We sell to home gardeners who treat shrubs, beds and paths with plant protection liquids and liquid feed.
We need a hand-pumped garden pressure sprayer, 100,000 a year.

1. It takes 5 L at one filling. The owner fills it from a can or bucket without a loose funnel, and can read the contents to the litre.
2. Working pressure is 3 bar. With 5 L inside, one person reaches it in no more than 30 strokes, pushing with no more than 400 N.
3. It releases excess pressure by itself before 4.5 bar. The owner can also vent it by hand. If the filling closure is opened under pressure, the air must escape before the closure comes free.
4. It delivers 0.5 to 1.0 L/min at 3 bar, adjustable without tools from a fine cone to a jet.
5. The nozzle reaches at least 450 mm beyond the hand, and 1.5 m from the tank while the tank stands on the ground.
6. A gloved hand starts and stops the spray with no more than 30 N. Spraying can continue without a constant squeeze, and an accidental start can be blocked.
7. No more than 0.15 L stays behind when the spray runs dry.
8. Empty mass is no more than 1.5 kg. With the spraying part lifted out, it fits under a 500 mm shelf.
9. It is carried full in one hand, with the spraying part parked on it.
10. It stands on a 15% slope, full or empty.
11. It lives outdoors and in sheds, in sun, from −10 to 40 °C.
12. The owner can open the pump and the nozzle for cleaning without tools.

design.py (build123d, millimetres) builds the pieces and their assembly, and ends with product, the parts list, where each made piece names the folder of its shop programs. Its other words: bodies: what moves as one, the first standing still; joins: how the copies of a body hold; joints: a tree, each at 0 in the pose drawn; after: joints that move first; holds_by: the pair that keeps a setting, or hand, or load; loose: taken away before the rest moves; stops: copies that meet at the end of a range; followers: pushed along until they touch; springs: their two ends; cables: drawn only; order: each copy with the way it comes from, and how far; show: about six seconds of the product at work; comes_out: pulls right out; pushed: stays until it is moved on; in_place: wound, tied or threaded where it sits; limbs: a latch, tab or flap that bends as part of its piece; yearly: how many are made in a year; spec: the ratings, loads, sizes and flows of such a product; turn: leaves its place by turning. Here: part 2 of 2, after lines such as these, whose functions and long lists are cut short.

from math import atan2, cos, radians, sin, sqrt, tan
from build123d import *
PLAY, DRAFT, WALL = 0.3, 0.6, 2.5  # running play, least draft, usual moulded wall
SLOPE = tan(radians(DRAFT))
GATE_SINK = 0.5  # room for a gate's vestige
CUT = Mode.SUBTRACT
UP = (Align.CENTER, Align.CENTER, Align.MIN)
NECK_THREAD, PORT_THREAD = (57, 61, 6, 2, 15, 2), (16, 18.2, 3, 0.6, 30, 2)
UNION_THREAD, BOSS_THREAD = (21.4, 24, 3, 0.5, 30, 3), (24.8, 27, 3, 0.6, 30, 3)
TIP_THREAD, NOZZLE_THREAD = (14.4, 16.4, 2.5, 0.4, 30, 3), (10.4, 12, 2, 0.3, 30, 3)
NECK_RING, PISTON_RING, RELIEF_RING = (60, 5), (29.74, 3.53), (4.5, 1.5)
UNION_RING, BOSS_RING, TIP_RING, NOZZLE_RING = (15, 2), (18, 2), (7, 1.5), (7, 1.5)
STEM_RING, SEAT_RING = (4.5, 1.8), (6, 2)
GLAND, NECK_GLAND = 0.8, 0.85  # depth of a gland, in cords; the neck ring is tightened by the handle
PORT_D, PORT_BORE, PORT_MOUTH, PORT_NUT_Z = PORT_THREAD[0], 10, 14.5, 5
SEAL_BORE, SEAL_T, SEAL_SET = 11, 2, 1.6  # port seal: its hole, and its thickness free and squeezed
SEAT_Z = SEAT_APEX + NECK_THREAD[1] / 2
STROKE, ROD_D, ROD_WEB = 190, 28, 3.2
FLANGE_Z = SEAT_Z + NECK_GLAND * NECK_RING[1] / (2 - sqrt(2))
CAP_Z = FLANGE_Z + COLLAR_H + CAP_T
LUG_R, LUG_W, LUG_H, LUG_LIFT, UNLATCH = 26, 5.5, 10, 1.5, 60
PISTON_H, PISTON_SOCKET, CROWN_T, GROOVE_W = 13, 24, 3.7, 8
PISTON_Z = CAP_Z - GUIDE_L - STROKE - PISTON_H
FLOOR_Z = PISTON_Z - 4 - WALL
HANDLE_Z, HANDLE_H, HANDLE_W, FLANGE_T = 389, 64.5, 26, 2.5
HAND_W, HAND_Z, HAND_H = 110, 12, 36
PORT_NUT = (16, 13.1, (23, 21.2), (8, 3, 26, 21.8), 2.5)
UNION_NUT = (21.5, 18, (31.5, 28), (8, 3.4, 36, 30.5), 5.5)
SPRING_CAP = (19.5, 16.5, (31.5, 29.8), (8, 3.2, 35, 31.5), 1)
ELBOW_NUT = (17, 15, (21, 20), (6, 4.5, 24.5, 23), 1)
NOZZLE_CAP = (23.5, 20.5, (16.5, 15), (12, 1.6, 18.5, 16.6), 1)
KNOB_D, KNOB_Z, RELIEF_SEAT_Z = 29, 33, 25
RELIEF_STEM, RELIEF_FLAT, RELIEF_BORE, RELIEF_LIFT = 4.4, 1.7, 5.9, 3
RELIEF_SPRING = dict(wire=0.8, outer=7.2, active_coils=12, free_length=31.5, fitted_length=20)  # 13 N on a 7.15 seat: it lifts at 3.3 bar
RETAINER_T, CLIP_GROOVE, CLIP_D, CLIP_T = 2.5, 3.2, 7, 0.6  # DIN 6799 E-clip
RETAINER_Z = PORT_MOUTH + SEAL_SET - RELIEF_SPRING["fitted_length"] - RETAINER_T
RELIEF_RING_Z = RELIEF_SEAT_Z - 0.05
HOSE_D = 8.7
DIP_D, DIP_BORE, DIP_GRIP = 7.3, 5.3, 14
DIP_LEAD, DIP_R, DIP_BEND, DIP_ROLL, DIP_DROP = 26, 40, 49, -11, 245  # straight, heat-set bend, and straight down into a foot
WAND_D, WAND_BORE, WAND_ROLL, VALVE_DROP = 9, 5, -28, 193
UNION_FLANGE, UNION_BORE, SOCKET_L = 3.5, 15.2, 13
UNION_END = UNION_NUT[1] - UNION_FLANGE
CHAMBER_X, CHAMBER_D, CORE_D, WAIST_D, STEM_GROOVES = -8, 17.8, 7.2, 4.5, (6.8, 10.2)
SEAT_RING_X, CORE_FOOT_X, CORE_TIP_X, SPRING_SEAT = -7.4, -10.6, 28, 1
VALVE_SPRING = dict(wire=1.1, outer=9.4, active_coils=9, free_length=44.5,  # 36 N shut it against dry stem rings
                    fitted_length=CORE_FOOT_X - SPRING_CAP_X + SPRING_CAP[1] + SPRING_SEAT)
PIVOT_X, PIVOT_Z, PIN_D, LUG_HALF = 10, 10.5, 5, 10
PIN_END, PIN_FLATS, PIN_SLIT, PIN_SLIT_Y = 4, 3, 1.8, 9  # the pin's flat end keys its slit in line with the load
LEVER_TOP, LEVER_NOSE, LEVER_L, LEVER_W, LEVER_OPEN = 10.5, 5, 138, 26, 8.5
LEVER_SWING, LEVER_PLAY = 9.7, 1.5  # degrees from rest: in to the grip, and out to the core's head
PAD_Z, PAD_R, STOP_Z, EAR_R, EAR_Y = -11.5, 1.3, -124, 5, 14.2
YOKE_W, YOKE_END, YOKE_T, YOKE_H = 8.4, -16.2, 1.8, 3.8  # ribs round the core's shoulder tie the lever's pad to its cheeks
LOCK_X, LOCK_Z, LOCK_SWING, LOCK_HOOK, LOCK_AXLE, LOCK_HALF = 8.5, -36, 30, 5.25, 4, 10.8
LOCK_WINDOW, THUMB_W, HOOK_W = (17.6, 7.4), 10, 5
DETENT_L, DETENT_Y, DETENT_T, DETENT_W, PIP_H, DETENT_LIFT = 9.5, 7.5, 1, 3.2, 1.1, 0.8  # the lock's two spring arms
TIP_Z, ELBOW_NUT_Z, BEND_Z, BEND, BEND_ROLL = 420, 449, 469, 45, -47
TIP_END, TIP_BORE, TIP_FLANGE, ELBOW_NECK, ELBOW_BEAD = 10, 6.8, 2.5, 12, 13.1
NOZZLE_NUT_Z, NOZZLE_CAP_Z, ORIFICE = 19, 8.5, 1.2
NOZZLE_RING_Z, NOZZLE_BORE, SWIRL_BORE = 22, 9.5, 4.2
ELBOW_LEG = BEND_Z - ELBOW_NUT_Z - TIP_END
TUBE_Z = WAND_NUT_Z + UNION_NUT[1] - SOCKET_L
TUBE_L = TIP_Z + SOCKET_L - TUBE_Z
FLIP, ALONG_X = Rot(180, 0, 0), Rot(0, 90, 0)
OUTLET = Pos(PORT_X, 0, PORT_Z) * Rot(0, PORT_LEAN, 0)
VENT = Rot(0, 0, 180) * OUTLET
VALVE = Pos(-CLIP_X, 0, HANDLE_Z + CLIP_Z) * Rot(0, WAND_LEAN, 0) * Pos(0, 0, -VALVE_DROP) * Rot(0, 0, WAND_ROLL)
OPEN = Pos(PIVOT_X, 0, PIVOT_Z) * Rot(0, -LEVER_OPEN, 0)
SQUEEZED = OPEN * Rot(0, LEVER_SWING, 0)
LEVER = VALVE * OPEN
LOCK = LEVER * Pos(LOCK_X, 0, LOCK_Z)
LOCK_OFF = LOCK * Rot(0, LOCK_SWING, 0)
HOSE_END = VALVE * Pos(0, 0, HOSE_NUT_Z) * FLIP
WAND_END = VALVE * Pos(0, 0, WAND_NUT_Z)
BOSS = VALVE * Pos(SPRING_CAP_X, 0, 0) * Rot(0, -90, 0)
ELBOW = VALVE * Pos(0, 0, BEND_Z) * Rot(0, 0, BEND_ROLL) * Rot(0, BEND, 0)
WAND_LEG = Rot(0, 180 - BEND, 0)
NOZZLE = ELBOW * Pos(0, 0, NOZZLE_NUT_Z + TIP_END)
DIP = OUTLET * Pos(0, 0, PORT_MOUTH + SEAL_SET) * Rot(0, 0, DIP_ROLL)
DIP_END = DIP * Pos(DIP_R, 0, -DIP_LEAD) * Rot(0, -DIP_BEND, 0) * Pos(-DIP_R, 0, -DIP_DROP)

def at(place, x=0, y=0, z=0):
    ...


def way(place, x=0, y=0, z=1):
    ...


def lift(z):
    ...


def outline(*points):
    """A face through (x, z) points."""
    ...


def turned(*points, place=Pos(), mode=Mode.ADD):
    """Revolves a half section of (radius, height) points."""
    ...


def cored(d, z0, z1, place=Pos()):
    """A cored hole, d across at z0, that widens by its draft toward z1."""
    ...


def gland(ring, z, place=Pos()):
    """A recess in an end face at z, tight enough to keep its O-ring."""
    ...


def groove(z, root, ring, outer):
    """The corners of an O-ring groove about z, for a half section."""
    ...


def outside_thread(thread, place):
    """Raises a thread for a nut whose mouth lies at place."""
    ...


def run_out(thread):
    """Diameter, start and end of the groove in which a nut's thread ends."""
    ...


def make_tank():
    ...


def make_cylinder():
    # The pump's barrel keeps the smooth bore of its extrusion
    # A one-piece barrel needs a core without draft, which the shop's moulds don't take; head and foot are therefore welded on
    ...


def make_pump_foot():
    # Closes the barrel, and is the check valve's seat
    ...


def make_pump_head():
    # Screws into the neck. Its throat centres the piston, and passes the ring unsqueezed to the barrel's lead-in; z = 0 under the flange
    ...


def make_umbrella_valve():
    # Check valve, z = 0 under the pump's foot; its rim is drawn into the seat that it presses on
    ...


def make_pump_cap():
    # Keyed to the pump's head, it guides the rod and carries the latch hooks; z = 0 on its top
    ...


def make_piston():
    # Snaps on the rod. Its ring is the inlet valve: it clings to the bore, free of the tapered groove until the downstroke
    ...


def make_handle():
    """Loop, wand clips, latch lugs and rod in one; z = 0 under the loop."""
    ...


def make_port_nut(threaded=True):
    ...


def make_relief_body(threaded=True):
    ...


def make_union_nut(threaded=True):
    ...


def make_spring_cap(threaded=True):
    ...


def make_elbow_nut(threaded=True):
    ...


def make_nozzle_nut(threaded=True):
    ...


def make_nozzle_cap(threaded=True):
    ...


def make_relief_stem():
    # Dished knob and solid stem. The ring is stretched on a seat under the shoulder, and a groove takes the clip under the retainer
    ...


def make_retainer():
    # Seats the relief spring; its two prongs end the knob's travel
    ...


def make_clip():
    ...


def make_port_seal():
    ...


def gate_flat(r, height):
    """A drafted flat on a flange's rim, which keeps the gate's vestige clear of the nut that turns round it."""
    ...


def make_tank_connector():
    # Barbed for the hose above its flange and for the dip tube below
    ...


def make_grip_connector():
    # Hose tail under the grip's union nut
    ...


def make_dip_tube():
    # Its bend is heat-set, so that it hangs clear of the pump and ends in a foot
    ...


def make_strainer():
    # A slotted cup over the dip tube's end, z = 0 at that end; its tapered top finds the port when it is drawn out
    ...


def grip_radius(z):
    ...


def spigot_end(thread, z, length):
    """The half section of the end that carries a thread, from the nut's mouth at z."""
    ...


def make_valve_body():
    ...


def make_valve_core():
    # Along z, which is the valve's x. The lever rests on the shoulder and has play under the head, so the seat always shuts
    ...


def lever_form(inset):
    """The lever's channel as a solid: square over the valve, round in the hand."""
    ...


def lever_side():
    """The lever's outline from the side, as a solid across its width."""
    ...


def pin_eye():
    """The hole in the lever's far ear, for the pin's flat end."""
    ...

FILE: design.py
def make_lever():
    """About its pivot, with its back along z."""
    under, inner = LEVER_TOP - WALL, LEVER_W / 2 - WALL
    with BuildPart() as lever:
        add(lever_form(0))
        with BuildPart(mode=CUT):
            add(lever_form(WALL))
            with BuildSketch(Plane.YZ.offset(LEVER_TOP)):  # stop rib and lock saddles
                with Locations((0, STOP_Z)):
                    Rectangle(LEVER_W, 2)
            extrude(amount=grip_radius(PIVOT_Z + STOP_Z) - at(SQUEEZED, LEVER_TOP, 0, STOP_Z)[0] + 0.05, taper=DRAFT, mode=CUT)
            with BuildSketch(Plane.YZ.offset(under)), Locations((0, LOCK_Z)), GridLocations(2 * inner, 0, 2, 1):
                Rectangle(3.6, 8)
            extrude(amount=-3.5, taper=1, mode=CUT)
            # Ridges over which the lock's pips click between off and on
            pip, swing, depth = DETENT_Y + PIP_H, DETENT_L * sin(radians(LOCK_SWING)), LEVER_TOP - LOCK_X + DETENT_L
            with BuildSketch(Plane.YZ.offset(LEVER_TOP).shift_origin((LEVER_TOP, 0, LOCK_Z))):
                Polygon((LEVER_W, 0.35), (pip + 0.2, 0.35), (pip - DETENT_LIFT, 0.55 + DETENT_LIFT), (pip - DETENT_LIFT, swing - 0.55 - DETENT_LIFT),
                        (pip + 0.2, swing - 0.35), (LEVER_W, swing - 0.35), align=None)
                offset(amount=depth * SLOPE, kind=Kind.INTERSECTION)
                mirror(about=Plane.YZ)
            extrude(amount=-depth - 1.5, taper=DRAFT, mode=CUT)
            with Locations(Plane.XZ), Locations((under, PAD_Z)):
                Cylinder(PAD_R, LEVER_W, mode=CUT)
            with BuildSketch(Plane.YZ.offset(under)):  # the pad's yoke
                with Locations((0, PAD_Z), (0, YOKE_END - YOKE_T / 2)):
                    Rectangle(LEVER_W, YOKE_T)
                with Locations((0, YOKE_END)):
                    Rectangle(YOKE_W + 2 * YOKE_T, PAD_Z - YOKE_END, align=(Align.CENTER, Align.MIN))
                    Rectangle(YOKE_W, -YOKE_END, align=(Align.CENTER, Align.MIN), mode=CUT)
            extrude(amount=-YOKE_H, taper=1, mode=CUT)
        add(lever_side(), mode=Mode.INTERSECT)
        with BuildSketch(Plane.XZ.offset(inner), Plane.XZ.offset(-EAR_Y)):
            Circle(EAR_R - 0.3)
        extrude(amount=EAR_Y - inner)
        with Locations(Plane.XZ):
            Cylinder(PIN_D / 2 + 0.1, EAR_Y, align=UP, mode=CUT)
        add(pin_eye(), mode=CUT)
        # Keyhole for the core and window for the lock
        with BuildSketch(Plane.YZ.offset(LEVER_TOP)):
            with Locations((0, -1.5)):
                Rectangle(11, 8.6)
            with Locations((0, -8.4)):
                SlotOverall(13.8, 4.2, rotation=90)
            with Locations((0, LOCK_Z)):
                Rectangle(*LOCK_WINDOW)
        extrude(amount=-WALL - 2, taper=DRAFT, mode=CUT)
        with BuildSketch(Plane.XZ), Locations((LOCK_X, LOCK_Z)):
            Circle(LOCK_AXLE / 2 + 0.05)
            Polygon((0, -1.55), (3, -2.1), (3, 2.1), (0, 1.55), align=None)
        extrude(amount=LOCK_HALF + 0.2, both=True, mode=CUT)
        with BuildSketch(Plane.XZ), Locations((LEVER_TOP, LOCK_Z)):  # pockets in the seats' ends clear the gate on the lock's axle
            SlotCenterToCenter(2 * (LEVER_TOP - LOCK_X), 2.4)
        extrude(amount=LOCK_HALF + 0.2 + GATE_SINK, both=True, mode=CUT)
    return lever.part


def make_pivot_pin():
    # Its split end snaps through the lever's far ear
    pin, end = PIN_D / 2, PIN_END / 2
    with BuildPart() as part:
        turned((0, -EAR_Y - 1.2), (pin + 0.2, -EAR_Y - 1.2), (pin + 0.7, -EAR_Y - 0.7), (pin + 0.7, -EAR_Y), (pin, -EAR_Y), (pin, EAR_Y + 0.2),
               (end + 0.6, EAR_Y + 0.2), (end + 0.6, EAR_Y + 0.7), (end - 0.4, EAR_Y + 2.5), (0, EAR_Y + 2.5))
        with Locations((0, 0, PIN_SLIT_Y)):  # pinched, the barb passes its hole again
            Box(PIN_SLIT, PIN_D + 1, EAR_Y, align=UP, mode=CUT)
        with Locations((0, 0, LUG_HALF)):
            with GridLocations(0, PIN_FLATS + 2, 1, 2):
                Box(2 * PIN_D, 2, EAR_Y, align=UP, mode=CUT)
            with GridLocations(PIN_END + 2, 0, 2, 1):
                Box(2, PIN_D, EAR_Y + 0.2 - LUG_HALF, align=UP, mode=CUT)
    return part.part


def make_lock():
    """Thumb tab, axle, hook and two spring arms, as it stands when on."""
    top, axle = LEVER_TOP - LOCK_X, LOCK_AXLE / 2
    with BuildPart() as lock:
        with BuildSketch(Plane.XZ) as tab:
            Polygon((0, -1.8), (top, -1.8), (top, -4.8), (top + 1.2, -4.8), (top + 3.2, -1.8), (18, -1.5), (18, 1.5), (0, 1.8), align=None, rotation=LOCK_SWING)
            fillet(tab.vertices().sort_by(Axis.X)[-2:], 1.2)
        extrude(amount=THUMB_W / 2, both=True)
        with BuildSketch(Plane.XZ):
            Polygon((0, 0.8), (-LOCK_HOOK, 0.8), (-LOCK_HOOK, -1.5), (-LOCK_HOOK - 2.2, -1.5), (-LOCK_HOOK - 2.2, 3.2), (-0.8, 2.8), (0.8, 1.8), align=None)
        extrude(amount=HOOK_W / 2, both=True)
        Cylinder(axle, 2 * LOCK_HALF, rotation=(90, 0, 0))
        for side in (Rot(-90, 0, 0), Rot(90, 0, 0)):
            with Locations(side * Pos(0, 0, DETENT_Y)):
                Box(DETENT_L + DETENT_W / 2, DETENT_W, DETENT_T, align=(Align.MAX, Align.CENTER, Align.MAX))
            turned((0, 0), (0.5 + PIP_H - 0.05, 0), (0.5, PIP_H), (0, PIP_H), place=side * Pos(-DETENT_L, 0, DETENT_Y))
    return lock.part


def make_wand_foot():
    # Flange on the wand's lower end, z = 0 on its sealing face
    flange, spigot, seat = UNION_THREAD[0] / 2 - 0.1, UNION_BORE / 2 - PLAY, UNION_FLANGE - SOCKET_L
    with BuildPart() as foot:
        turned((WAND_BORE / 2, seat - 2), (spigot - 0.6, seat - 2), (spigot, 0), (flange - 0.04, 0), (flange, UNION_FLANGE), (WAND_BORE / 2, UNION_FLANGE))
        cored(WAND_D, seat, UNION_FLANGE)
    return foot.part


def make_wand_tip():
    mouth = ELBOW_NUT_Z - TIP_Z
    with BuildPart() as tip:
        turned((0, 0), (6, 0), (6.4, 1), (6.6, 19), (TIP_THREAD[0] / 2, 20), *spigot_end(TIP_THREAD, mouth, TIP_END))
        with PolarLocations(0, 6):
            turned((0, 1), (1.7, 2.5), (1.9, 18), (0, 19.5), place=Pos(5.5, 0, 0))
        cored(WAND_D, SOCKET_L, 0)
        cored(TIP_BORE - 0.55, SOCKET_L, mouth + TIP_END)
        gland(TIP_RING, mouth + TIP_END)
        outside_thread(TIP_THREAD, lift(mouth))
    return tip.part


def make_wand_tube():
    with BuildPart() as tube:
        with BuildSketch():
            Circle(WAND_D / 2)
            Circle(WAND_BORE / 2, mode=CUT)
        extrude(amount=TUBE_L)
    return tube.part


def elbow_passages():
    # The elbow's two cored bores, whose slanted ends meet in the bend
    top, inlet = NOZZLE_NUT_Z + TIP_END, at(WAND_LEG, z=ELBOW_LEG)[2] + 0.5
    along_z = Solid.revolve(outline((0, -10), (TIP_BORE / 2 - 0.4, -10), (TIP_BORE / 2, top), (0, top)), 360, Axis.Z)
    along_x = Pos(0, 0, inlet) * ALONG_X * Solid.make_cone(1.8, 2.2, 30)
    slant = Plane(WAND_LEG * Pos(3.2, 0, 0) * ALONG_X)
    return [bore.split(slant, Keep.BOTTOM) for bore in (along_z, along_x)]


def make_elbow():
    """About its bend, the nozzle leg along z."""
    neck, bead, shoulder = ELBOW_NECK / 2, ELBOW_BEAD / 2, ELBOW_LEG + TIP_END - ELBOW_NUT[1]
    with BuildPart() as elbow:
        turned((0, 0), (neck + 0.3, 0), (neck + 0.5, 7.5), (10, 9), (10, 11), (neck + 0.8, 13), *spigot_end(TIP_THREAD, NOZZLE_NUT_Z, TIP_END))
        # The elbow's nut is pressed on over this bead, and pulls on its square back
        turned((0, 0), (neck, 0), (neck, shoulder), (bead, shoulder), (bead, shoulder + 1.5), (neck - 0.1, ELBOW_LEG), (0, ELBOW_LEG), place=WAND_LEG)
        Sphere(neck + 0.5, rotation=(0, 90, 0))
        add(elbow_passages(), mode=CUT)
        gland(TIP_RING, NOZZLE_NUT_Z + TIP_END)
        outside_thread(TIP_THREAD, lift(NOZZLE_NUT_Z))
    return elbow.part


def make_swirl_core():
    # Liquid leaves the bore by one cross hole, which throttles the jet, and enters the swirl chamber by two off-centre slots
    root, crest, land = NOZZLE_THREAD[0] / 2, NOZZLE_THREAD[1] / 2, (NOZZLE_BORE - PLAY) / 2
    flange, tip, end = TIP_THREAD[0] / 2 - 0.1, NOZZLE_CAP_Z + NOZZLE_CAP[1], NOZZLE_CAP_Z + run_out(NOZZLE_THREAD)[2] - 1
    with BuildPart() as core:
        turned((0, 0), (crest, 0), (crest, TIP_FLANGE), (flange, TIP_FLANGE), (flange, 2 * TIP_FLANGE), (root, 2 * TIP_FLANGE), (root, end),
               (land, end + 0.8), *groove(NOZZLE_RING_Z, NOZZLE_RING[0] / 2 + 0.12, NOZZLE_RING, land),
               (land, NOZZLE_RING_Z + 2), (3.8, NOZZLE_RING_Z + 2), (3.7, tip), (0, tip))
        gate_flat(flange, 2 * TIP_FLANGE)
        outside_thread(NOZZLE_THREAD, lift(NOZZLE_CAP_Z))
        cored(SWIRL_BORE, tip - 3, 0)
        cored(ORIFICE, SWIRL_BORE / 2 - 0.3, NOZZLE_BORE, lift(tip - 3.9) * Rot(90, 0, 0))
        with BuildSketch(Plane.XY.offset(tip)):
            Circle(1.8)
            with PolarLocations(1.25, 2):
                Rectangle(1, 5, align=(Align.CENTER, Align.MIN))
        extrude(amount=-1.3, mode=CUT)
    return core.part


def make_spring(sizes):
    with BuildPart() as spring:
        Cylinder(sizes["outer"] / 2, sizes["fitted_length"], align=UP)
        Cylinder(sizes["outer"] / 2 - sizes["wire"], sizes["fitted_length"], align=UP, mode=CUT)
    return spring.part


def make_ring(sizes):
    with BuildPart() as ring:
        Torus((sizes[0] + sizes[1]) / 2, sizes[1] / 2)
    return ring.part


def in_gland(ring, z):
    return lift(z - GLAND * ring[1] / 2)


if __name__ == "__main__":
    port_seal, union_nut, union_ring, tip_ring, stem_ring = make_port_seal(), make_union_nut(), make_ring(UNION_RING), make_ring(TIP_RING), make_ring(STEM_RING)
    assembly = Compound(children=[
        Pos() * make_tank(),  # Tank-1
        lift(FLOOR_Z + WALL) * make_cylinder(),  # Cylinder-1
        lift(FLANGE_Z) * make_pump_head(),  # Pump head-1
        lift(FLOOR_Z) * make_pump_foot(),  # Pump foot-1
        lift(FLANGE_Z - NECK_GLAND * NECK_RING[1] / 2) * make_ring(NECK_RING),  # Neck ring-1
        lift(FLOOR_Z) * make_umbrella_valve(),  # Umbrella valve-1
        lift(CAP_Z) * make_pump_cap(),  # Pump cap-1
        lift(HANDLE_Z) * make_handle(),  # Handle-1
        lift(PISTON_Z) * make_piston(),  # Piston-1

        lift(PISTON_Z + WALL + GROOVE_W - PISTON_RING[1] / 2) * make_ring(PISTON_RING),  # Piston ring-1
        *[port * lift(PORT_MOUTH + (SEAL_SET - SEAL_T) / 2) * port_seal for port in (VENT, OUTLET)],  # Port seal

        VENT * lift(PORT_NUT_Z) * make_relief_body(),  # Relief body-1
        VENT * make_relief_stem(),  # Relief stem-1
        VENT * lift(RELIEF_RING_Z) * make_ring(RELIEF_RING),  # Relief ring-1
        VENT * lift(RETAINER_Z + RETAINER_T) * make_spring(RELIEF_SPRING),  # Relief spring-1
        VENT * lift(RETAINER_Z) * make_retainer(),  # Retainer-1
        VENT * lift(RETAINER_Z - CLIP_T) * make_clip(),  # Relief clip-1
        OUTLET * lift(PORT_MOUTH + SEAL_SET) * make_tank_connector(),  # Tank connector-1
        OUTLET * lift(PORT_NUT_Z) * make_port_nut(),  # Port nut-1
        DIP * make_dip_tube(),  # Dip tube-1
        DIP_END * make_strainer(),  # Strainer-1
        VALVE * make_valve_body(),  # Valve body-1
        VALVE * ALONG_X * make_valve_core(),  # Valve core-1
        *[VALVE * ALONG_X * lift(x) * stem_ring for x in STEM_GROOVES],  # Stem ring
        VALVE * ALONG_X * lift(SEAT_RING_X) * make_ring(SEAT_RING),  # Seat ring-1
        VALVE * ALONG_X * lift(CORE_FOOT_X - VALVE_SPRING["fitted_length"]) * make_spring(VALVE_SPRING),  # Valve spring-1
        BOSS * make_spring_cap(),  # Spring cap-1
        BOSS * in_gland(BOSS_RING, SPRING_CAP[1]) * make_ring(BOSS_RING),  # Cap ring-1
        LEVER * make_lever(),  # Lever-1
        LEVER * Rot(-90, 0, 90) * make_pivot_pin(),  # Pivot pin-1
        LOCK_OFF * make_lock(),  # Trigger lock-1
        *[end * union_nut for end in (HOSE_END, WAND_END)],  # Union nut
        *[end * in_gland(UNION_RING, UNION_END) * union_ring for end in (HOSE_END, WAND_END)],  # Union ring
        HOSE_END * lift(UNION_END) * make_grip_connector(),  # Grip connector-1
        WAND_END * lift(UNION_END) * make_wand_foot(),  # Wand foot-1
        VALVE * lift(TUBE_Z) * make_wand_tube(),  # Wand tube-1
        VALVE * lift(TIP_Z) * make_wand_tip(),  # Wand tip-1
        *[end * tip_ring for end in (VALVE * in_gland(TIP_RING, ELBOW_NUT_Z + TIP_END), NOZZLE * in_gland(TIP_RING, 0))],  # Tip ring
        VALVE * lift(ELBOW_NUT_Z) * make_elbow_nut(),  # Elbow nut-1
        ELBOW * make_elbow(),  # Elbow-1
        ELBOW * lift(NOZZLE_NUT_Z) * make_nozzle_nut(),  # Nozzle nut-1
        NOZZLE * make_swirl_core(),  # Swirl core-1
        NOZZLE * lift(NOZZLE_RING_Z) * make_ring(NOZZLE_RING),  # Nozzle ring-1
        NOZZLE * lift(NOZZLE_CAP_Z) * make_nozzle_cap(),  # Nozzle cap-1
    ])

BLACK, RED, WHITE, RUBBER = "#1d1d1d plastic", "#e6141e plastic", "#f1f0e8 plastic", "black rubber"
POM = "acetal (POM)"


def made(name, material="PP", finish=BLACK, **more):
    return {name: {"folder": name.lower().replace(" ", "_"), "material": material, "finish": finish, **more}}


def ring(name, sizes):
    return {name: {"bought": f"ORING {sizes[0]}x{sizes[1]}", "material": "rubber NBR"}}


def put(*copies, place=Pos(), side=1, travel=30, **more):
    """An assembly step along the z of a place."""
    return {"put": list(copies), "from": way(place, z=side), "travel": travel, **more}


def screw_on(copy, place, thread, travel=30):
    """An assembly step: along the z of a place, and at last down its thread."""
    length = (thread[5] + 2) * thread[2]
    return {"put": [copy], "path": [way(place, z=length), way(place, z=travel)], "lead": thread[2], "at": at(place)}


def first(copy):
    return {"put": [copy]}


UNCLIP, RING_FLOAT = 60, GROOVE_W - PISTON_RING[1]
DETENTS = {"near detent": -1, "far detent": 1}
CORE, PIN = VALVE * ALONG_X, LEVER * Rot(-90, 0, 0)
CLIP_OUT = way(VALVE * Rot(0, 0, -WAND_ROLL), x=-1, z=0)
CORE_TRAVEL = round(at(OPEN, LEVER_TOP - WALL, 0, PAD_Z)[0] - at(SQUEEZED, LEVER_TOP - WALL, 0, PAD_Z)[0], 2)

product = {
    "name": "Garden pump sprayer, 5 litres",
    "yearly": 100000,
    "pieces": {
        # A UV-stabilised grade, as is the red acetal; the springs are spring-hard wire
        **made("Tank", "HDPE", WHITE),
        **made("Cylinder"),
        **made("Pump head"),
        **made("Pump foot"),
        **made("Umbrella valve", "rubber NBR", RUBBER),
        **made("Pump cap"),
        **made("Handle"),
        **made("Piston"),
        **made("Port seal", "rubber NBR", RUBBER),
        **made("Relief body"),
        **made("Relief stem", finish=RED),
        **made("Relief spring", "stainless steel 304", "stainless steel"),
        **made("Retainer", finish=WHITE),
        "Relief clip": {"bought": f"DIN6799 {CLIP_GROOVE}", "material": "stainless steel 304", "finish": "stainless steel"},
        **made("Tank connector"),
        **made("Port nut"),
        **made("Dip tube", "LDPE", WHITE, flexible=True, tube=DIP_D),
        **made("Strainer", finish=WHITE),
        **made("Valve body"),
        **made("Valve core", POM, RED),
        **made("Valve spring", "stainless steel 304", "stainless steel"),
        **made("Spring cap"),
        **made("Lever"),
        **made("Pivot pin", POM),
        **made("Trigger lock", POM, RED),
        **made("Union nut"),
        **made("Grip connector"),
        **made("Wand foot"),
        **made("Wand tube"),
        **made("Wand tip"),
        **made("Elbow nut"),
        **made("Elbow"),
        **made("Nozzle nut"),
        **made("Swirl core"),
        **made("Nozzle cap", finish=RED),
        **ring("Neck ring", NECK_RING), **ring("Piston ring", PISTON_RING), **ring("Relief ring", RELIEF_RING),
        **ring("Stem ring", STEM_RING), **ring("Seat ring", SEAT_RING), **ring("Cap ring", BOSS_RING),
        **ring("Union ring", UNION_RING), **ring("Tip ring", TIP_RING), **ring("Nozzle ring", NOZZLE_RING),
    },
    "bodies": {
        "tank": ["Tank-1"],
        "barrel": ["Cylinder-1", "Pump head-1", "Pump foot-1", "Neck ring-1", "Umbrella valve-1", "Pump cap-1"],
        "plunger": ["Handle-1", "Piston-1"],
        "piston ring": ["Piston ring-1"],
        "port nut": ["Port nut-1"],
        "relief body": ["Relief body-1", "Relief spring-1"],
        "relief": ["Relief stem-1", "Relief ring-1", "Retainer-1", "Relief clip-1"],
        "wand": ["Valve body-1", "Valve spring-1", "Cap ring-1", "Union ring-1", "Union ring-2", "Grip connector-1", "Wand foot-1", "Wand tube-1",
                 "Wand tip-1", "Tip ring-1", "Tip ring-2", "Elbow nut-1", "Elbow-1", "Nozzle nut-1", "Swirl core-1", "Nozzle ring-1"],
        "spring cap": ["Spring cap-1"],
        "grip nut": ["Union nut-1"],
        "wand nut": ["Union nut-2"],
        "lever": ["Lever-1", "Pivot pin-1"],
        "lock": ["Trigger lock-1"],
        "core": ["Valve core-1", "Stem ring-1", "Stem ring-2", "Seat ring-1"],
        "nozzle": ["Nozzle cap-1"],
    },
    "joins": [
        ["Umbrella valve-1", "Pump foot-1", "snap"], ["Pump cap-1", "Pump head-1", "snap"], ["Piston-1", "Handle-1", "snap"],
        ["Pivot pin-1", "Lever-1", "snap"], ["Trigger lock-1", "Lever-1", "snap"], ["Wand tube-1", "Handle-1", "snap"], ["Elbow nut-1", "Elbow-1", "snap"],
        ["Relief clip-1", "Relief stem-1", "snap"],
        # Pushed over barbs
        ["Dip tube-1", "Tank connector-1", "press"], ["Strainer-1", "Dip tube-1", "press"],
        # Spin-welded in their sockets, and drawn as welded, without the allowance that melts
        ["Wand foot-1", "Wand tube-1", "weld"], ["Wand tip-1", "Wand tube-1", "weld"],
        ["Pump head-1", "Cylinder-1", "weld"], ["Pump foot-1", "Cylinder-1", "weld"],
    ],
    "joints": [
        # Off its thread, the pump lifts right out of the tank
        {"name": "fill", "type": "screw", "on": "tank", "moves": "barrel", "at": [0, 0, SEAT_Z], "axis": [0, 0, 1], "pitch": NECK_THREAD[2], "range": [0, 1200],
         "comes_out": True, "after": {"unclip": UNCLIP}, "holds_by": ["Neck ring-1", "Tank-1"]},
        # With its lugs above the hooks, the handle turns all round
        {"name": "pump", "type": "turn-slide", "on": "barrel", "moves": "plunger", "at": [0, 0, CAP_Z], "axis": [0, 0, 1],
         "range": {"slide": [0, STROKE], "turn": [0, UNLATCH]}, "after": {"pump.turn": UNLATCH}, "holds_by": ["Piston ring-1", "Cylinder-1"]},
        # Friction on the bore shifts the piston ring at each change of stroke
        {"name": "breathe", "type": "slide", "on": "plunger", "moves": "piston ring", "at": [0, 0, PISTON_Z], "axis": [0, 0, -1], "range": [0, RING_FLOAT],
         "holds_by": ["Piston ring-1", "Cylinder-1"]},
        {"name": "hose off", "type": "screw", "on": "tank", "moves": "port nut", "at": at(OUTLET), "axis": way(OUTLET), "pitch": PORT_THREAD[2], "range": [0, 1200],
         "comes_out": True, "holds_by": ["Port nut-1", "Tank connector-1"]},
        {"name": "relief off", "type": "screw", "on": "tank", "moves": "relief body", "at": at(VENT), "axis": way(VENT), "pitch": PORT_THREAD[2],
         "range": [0, 1200], "comes_out": True, "after": {"unclip": UNCLIP}, "holds_by": ["Relief body-1", "Port seal-1"]},
        {"name": "vent", "type": "slide", "on": "relief body", "moves": "relief", "at": at(VENT, z=PORT_MOUTH), "axis": way(VENT), "range": [0, RELIEF_LIFT]},
        # Out of either clip, the wand is free on its hose
        {"name": "unclip", "type": "slide", "on": "plunger", "moves": "wand", "at": at(VALVE, z=VALVE_DROP), "axis": CLIP_OUT, "range": [0, UNCLIP],
         "loose": True, "holds_by": ["Handle-1", "Wand tube-1"]},
        # The spring cap is off its thread after four turns, and the rest is a plain pull
        {"name": "cap off", "type": "screw", "on": "wand", "moves": "spring cap", "at": at(BOSS), "axis": way(BOSS), "pitch": BOSS_THREAD[2], "range": [0, 6 * 360],
         "comes_out": True, "holds_by": ["Spring cap-1", "Cap ring-1"]},
        {"name": "grip off", "type": "screw", "on": "wand", "moves": "grip nut", "at": at(HOSE_END), "axis": way(HOSE_END), "pitch": UNION_THREAD[2],
         "range": [0, 4.5 * 360], "comes_out": True, "holds_by": ["Union nut-1", "Grip connector-1"]},
        {"name": "wand off", "type": "screw", "on": "wand", "moves": "wand nut", "at": at(WAND_END), "axis": way(WAND_END), "pitch": UNION_THREAD[2],
         "range": [0, 4.5 * 360], "comes_out": True, "holds_by": ["Union nut-2", "Wand foot-1"]},
        {"name": "trigger", "type": "hinge", "on": "wand", "moves": "lever", "at": at(LEVER), "axis": way(PIN), "range": [-LEVER_PLAY, LEVER_SWING]},
        {"name": "valve", "type": "slide", "on": "wand", "moves": "core", "at": at(VALVE), "axis": way(CORE, z=-1), "range": [0, CORE_TRAVEL + 0.2]},
        {"name": "lock", "type": "hinge", "on": "lever", "moves": "lock", "at": at(LOCK), "axis": way(PIN, z=-1), "range": [0, LOCK_SWING],
         "after": {"trigger": LEVER_SWING}, "holds_by": ["Trigger lock-1", "Lever-1"]},
        # Cone to jet in the first turn and a quarter, over which the ring seals; the cap comes off after four
        {"name": "jet", "type": "screw", "on": "wand", "moves": "nozzle", "at": at(NOZZLE), "axis": way(NOZZLE), "pitch": NOZZLE_THREAD[2], "range": [0, 4 * 360],
         "comes_out": True, "holds_by": ["Nozzle ring-1", "Nozzle cap-1"]},
    ],
    "stops": [
        {"joint": "pump.slide", "at": 0, "between": ["Handle-1", "Pump cap-1"]}, {"joint": "pump.slide", "at": STROKE, "between": ["Piston-1", "Pump cap-1"]},
        {"joint": "pump.turn", "at": 0, "between": ["Handle-1", "Pump cap-1"]}, {"joint": "pump.turn", "at": UNLATCH, "between": ["Handle-1", "Pump cap-1"]},
        {"joint": "vent", "at": 0, "between": ["Relief ring-1", "Relief body-1"]},
        {"joint": "vent", "at": RELIEF_LIFT, "between": ["Retainer-1", "Relief body-1"]},
        {"joint": "valve", "at": 0, "between": ["Seat ring-1", "Valve body-1"]}, {"joint": "trigger", "at": -LEVER_PLAY, "between": ["Lever-1", "Valve core-1"]},
        {"joint": "trigger", "at": LEVER_SWING, "between": ["Lever-1", "Valve body-1"]},
        {"joint": "lock", "at": 0, "between": ["Trigger lock-1", "Lever-1"]},
        {"joint": "lock", "at": LOCK_SWING, "between": ["Trigger lock-1", "Valve body-1"]},
        {"joint": "jet", "at": 0, "between": ["Nozzle cap-1", "Swirl core-1"]},
    ],
    # The lever presses the core open; spring and pressure shut it, and bring the lever back with it
    "followers": [{"joint": "valve", "between": ["Valve core-1", "Lever-1"], "pushed": True},
                  *[{"joint": name, "between": [name, "Lever-1"], "toward": -1} for name in DETENTS]],
    "limbs": [{"name": name, "of": "Trigger lock-1", "box": [[-DETENT_L - 2, side * DETENT_Y - 2, -2], [-LOCK_AXLE / 2 - 0.1, side * DETENT_Y + 2, 2]],
               "at": at(LOCK_OFF, -LOCK_AXLE / 2, side * (DETENT_Y - DETENT_T / 2)), "axis": way(LOCK_OFF, z=side), "range": [0, 7.4]}
              for name, side in DETENTS.items()],
    "springs": [
        {"copy": "Relief spring-1", "from": ["relief body", at(VENT, z=PORT_MOUTH + SEAL_SET)], "to": ["relief", at(VENT, z=RETAINER_Z + RETAINER_T)]},
        {"copy": "Valve spring-1", "from": ["spring cap", at(BOSS, z=SPRING_CAP[1] + SPRING_SEAT)], "to": ["core", at(CORE, z=CORE_FOOT_X)]},
    ],
    "cables": [{"d": HOSE_D, "finish": "black rubber", "through": [
        ["tank", at(OUTLET, z=PORT_NUT_Z + PORT_NUT[1]), way(OUTLET)], ["tank", [111, 2, 327], [1, 0.1, 0]], ["tank", [168, 25, 270], [0, 0.5, -1]],
        ["tank", [100, 85, 150], [-0.7, 0.4, -0.7]],
        ["tank", [0, 120, 95], [-1, 0, 0]], ["tank", [-65, 120, 170], [0, 0, 1]], ["tank", [0, 128, 255], [1, 0.1, 0]], ["tank", [75, 138, 125], [0, 0, -1]],
        ["tank", [0, 132, 15], [-1, -0.2, -0.1]],
        ["tank", [-115, 50, 12], [-0.7, -0.7, 0.05]], ["wand", at(HOSE_END, z=48), way(VALVE)], ["wand", at(HOSE_END, z=UNION_NUT[1]), way(VALVE)]]}],
    "order": [
        first("Tank-1"),
        {"group": "relief valve", "steps": [
            first("Relief stem-1"), put("Relief ring-1", place=VENT, side=-1, travel=40), put("Relief body-1", place=VENT, side=-1, travel=40),
            put("Relief spring-1", place=VENT, side=-1), put("Retainer-1", place=VENT, side=-1), put("Relief clip-1", place=VENT * ALONG_X)]},
        put("Port seal-1", place=VENT), screw_on("@relief valve", VENT, PORT_THREAD),
        # Strainer, dip tube, seal, connector, hose and nut are joined first, and fed through the port together
        {"put": ["Strainer-1"], "turn": {"at": at(DIP_END), "axis": way(DIP, y=1, z=0), "angle": DIP_BEND},
         "path": [tuple(Vector(at(OUTLET, z=-40)) - DIP_END.position), way(OUTLET, z=80)]},
        {"put": ["Dip tube-1"], "in_place": "threaded"},
        put("Port seal-2", place=OUTLET), put("Tank connector-1", place=OUTLET), screw_on("Port nut-1", OUTLET, PORT_THREAD),
        {"group": "pump", "steps": [
            first("Handle-1"), put("Pump cap-1", side=-1, travel=280, turn={"at": [0, 0, 0], "axis": [0, 0, 1], "angle": -UNLATCH}),
            {"group": "piston", "steps": [first("Piston-1"), put("Piston ring-1", side=-1)]}, put("@piston", side=-1),
            {"group": "barrel", "steps": [
                first("Cylinder-1"), put("Pump head-1"), put("Pump foot-1", side=-1), put("Umbrella valve-1", side=-1), put("Neck ring-1", side=-1, travel=260)]},
            put("@barrel", side=-1, travel=270)]},
        screw_on("@pump", Pos(), NECK_THREAD, 280),
        {"group": "spray gun", "steps": [
            first("Valve body-1"),
            {"group": "core", "steps": [first("Valve core-1"), put("Seat ring-1", "Stem ring-1", "Stem ring-2", place=CORE, travel=40)]},
            put("@core", place=BOSS, travel=80), put("Valve spring-1", "Cap ring-1", place=BOSS, travel=40), screw_on("Spring cap-1", BOSS, BOSS_THREAD),
            {"group": "lever", "steps": [
                first("Lever-1"), put("Trigger lock-1", place=LEVER * ALONG_X, turn={"at": at(LOCK), "axis": way(PIN, z=-1), "angle": LOCK_SWING})]},
            {"put": ["@lever"], "path": [way(LEVER, z=-10.8), way(LEVER, x=30, z=0)]}, put("Pivot pin-1", place=PIN, side=-1, travel=40),
            put("Union ring-1", place=HOSE_END), put("Grip connector-1", place=HOSE_END), screw_on("Union nut-1", HOSE_END, UNION_THREAD),
            put("Union ring-2", place=VALVE),
            {"group": "wand", "steps": [first("Wand tube-1"), put("Wand foot-1", place=VALVE, side=-1)]}, put("@wand", place=VALVE),
            screw_on("Union nut-2", VALVE, UNION_THREAD, 420), put("Wand tip-1", place=VALVE), put("Tip ring-1", place=VALVE),
            {"group": "elbow", "steps": [first("Elbow-1"), put("Elbow nut-1", place=VALVE, side=-1)]},
            screw_on("@elbow", VALVE, TIP_THREAD),
            put("Tip ring-2", place=ELBOW), put("Swirl core-1", place=ELBOW), screw_on("Nozzle nut-1", ELBOW, TIP_THREAD, 40),
            put("Nozzle ring-1", place=ELBOW), screw_on("Nozzle cap-1", ELBOW, NOZZLE_THREAD)]},
        {"put": ["@spray gun"], "from": CLIP_OUT, "travel": 80},
    ],
    "show": [
        {"move": {"pump.turn": UNLATCH}, "seconds": 0.6}, {"move": {"pump.slide": STROKE, "breathe": RING_FLOAT}, "seconds": 0.9},
        {"move": {"pump.slide": 0, "breathe": 0}, "seconds": 0.9}, {"move": {"pump.turn": 0}, "seconds": 0.6},
        {"move": {"unclip": UNCLIP}, "seconds": 0.7}, {"move": {"trigger": LEVER_SWING}, "seconds": 0.5}, {"move": {"lock": LOCK_SWING}, "seconds": 0.4},
        {"move": {"jet": 360}, "seconds": 0.6},
        {"move": {"lock": 0}, "seconds": 0.3}, {"move": {"trigger": 0}, "seconds": 0.3}, {"move": {"vent": RELIEF_LIFT}, "seconds": 0.4},
    ],
    "spec": {
        "grams": 1300,
        "work": [{"drive": "trigger", "by": "hand", "out": "valve", "travel": CORE_TRAVEL, "newtons": 60}],
        "loads": [{"in": "Tank-1", "bar": 3}, {"in": "Cylinder-1", "bar": 3}, {"in": "Valve body-1", "bar": 3}, {"joint": "pump.slide", "newtons": 325},
                  {"joint": "pump.turn", "newton_metres": 8}, {"on": "Handle-1", "newtons": 62, "way": [0, 0, 1], "at": [0, 0, HANDLE_Z + HAND_Z + HAND_H]}],
        "flows": [
            {"of": "water", "bar": 3, "in": at(DIP_END, z=15), "out": at(OUTLET, z=PORT_MOUTH - 5), "bore": 2.5},
            {"of": "water", "bar": 3, "in": at(VALVE, z=-100), "out": at(NOZZLE, z=10), "open": {"trigger": LEVER_SWING}, "shut": {"trigger": 0}, "bore": 1},
            {"of": "air", "bar": 3, "in": [8, 8, PISTON_Z + 30], "out": [8, 8, PISTON_Z - 3], "open": {"breathe": RING_FLOAT}, "shut": {"breathe": 0}},
            {"of": "air", "bar": 3, "in": at(VENT, 4, 4, -12), "out": at(VENT, 6, 0, RELIEF_SEAT_Z), "open": {"vent": RELIEF_LIFT}, "shut": {"vent": 0}},
        ],
    },
}
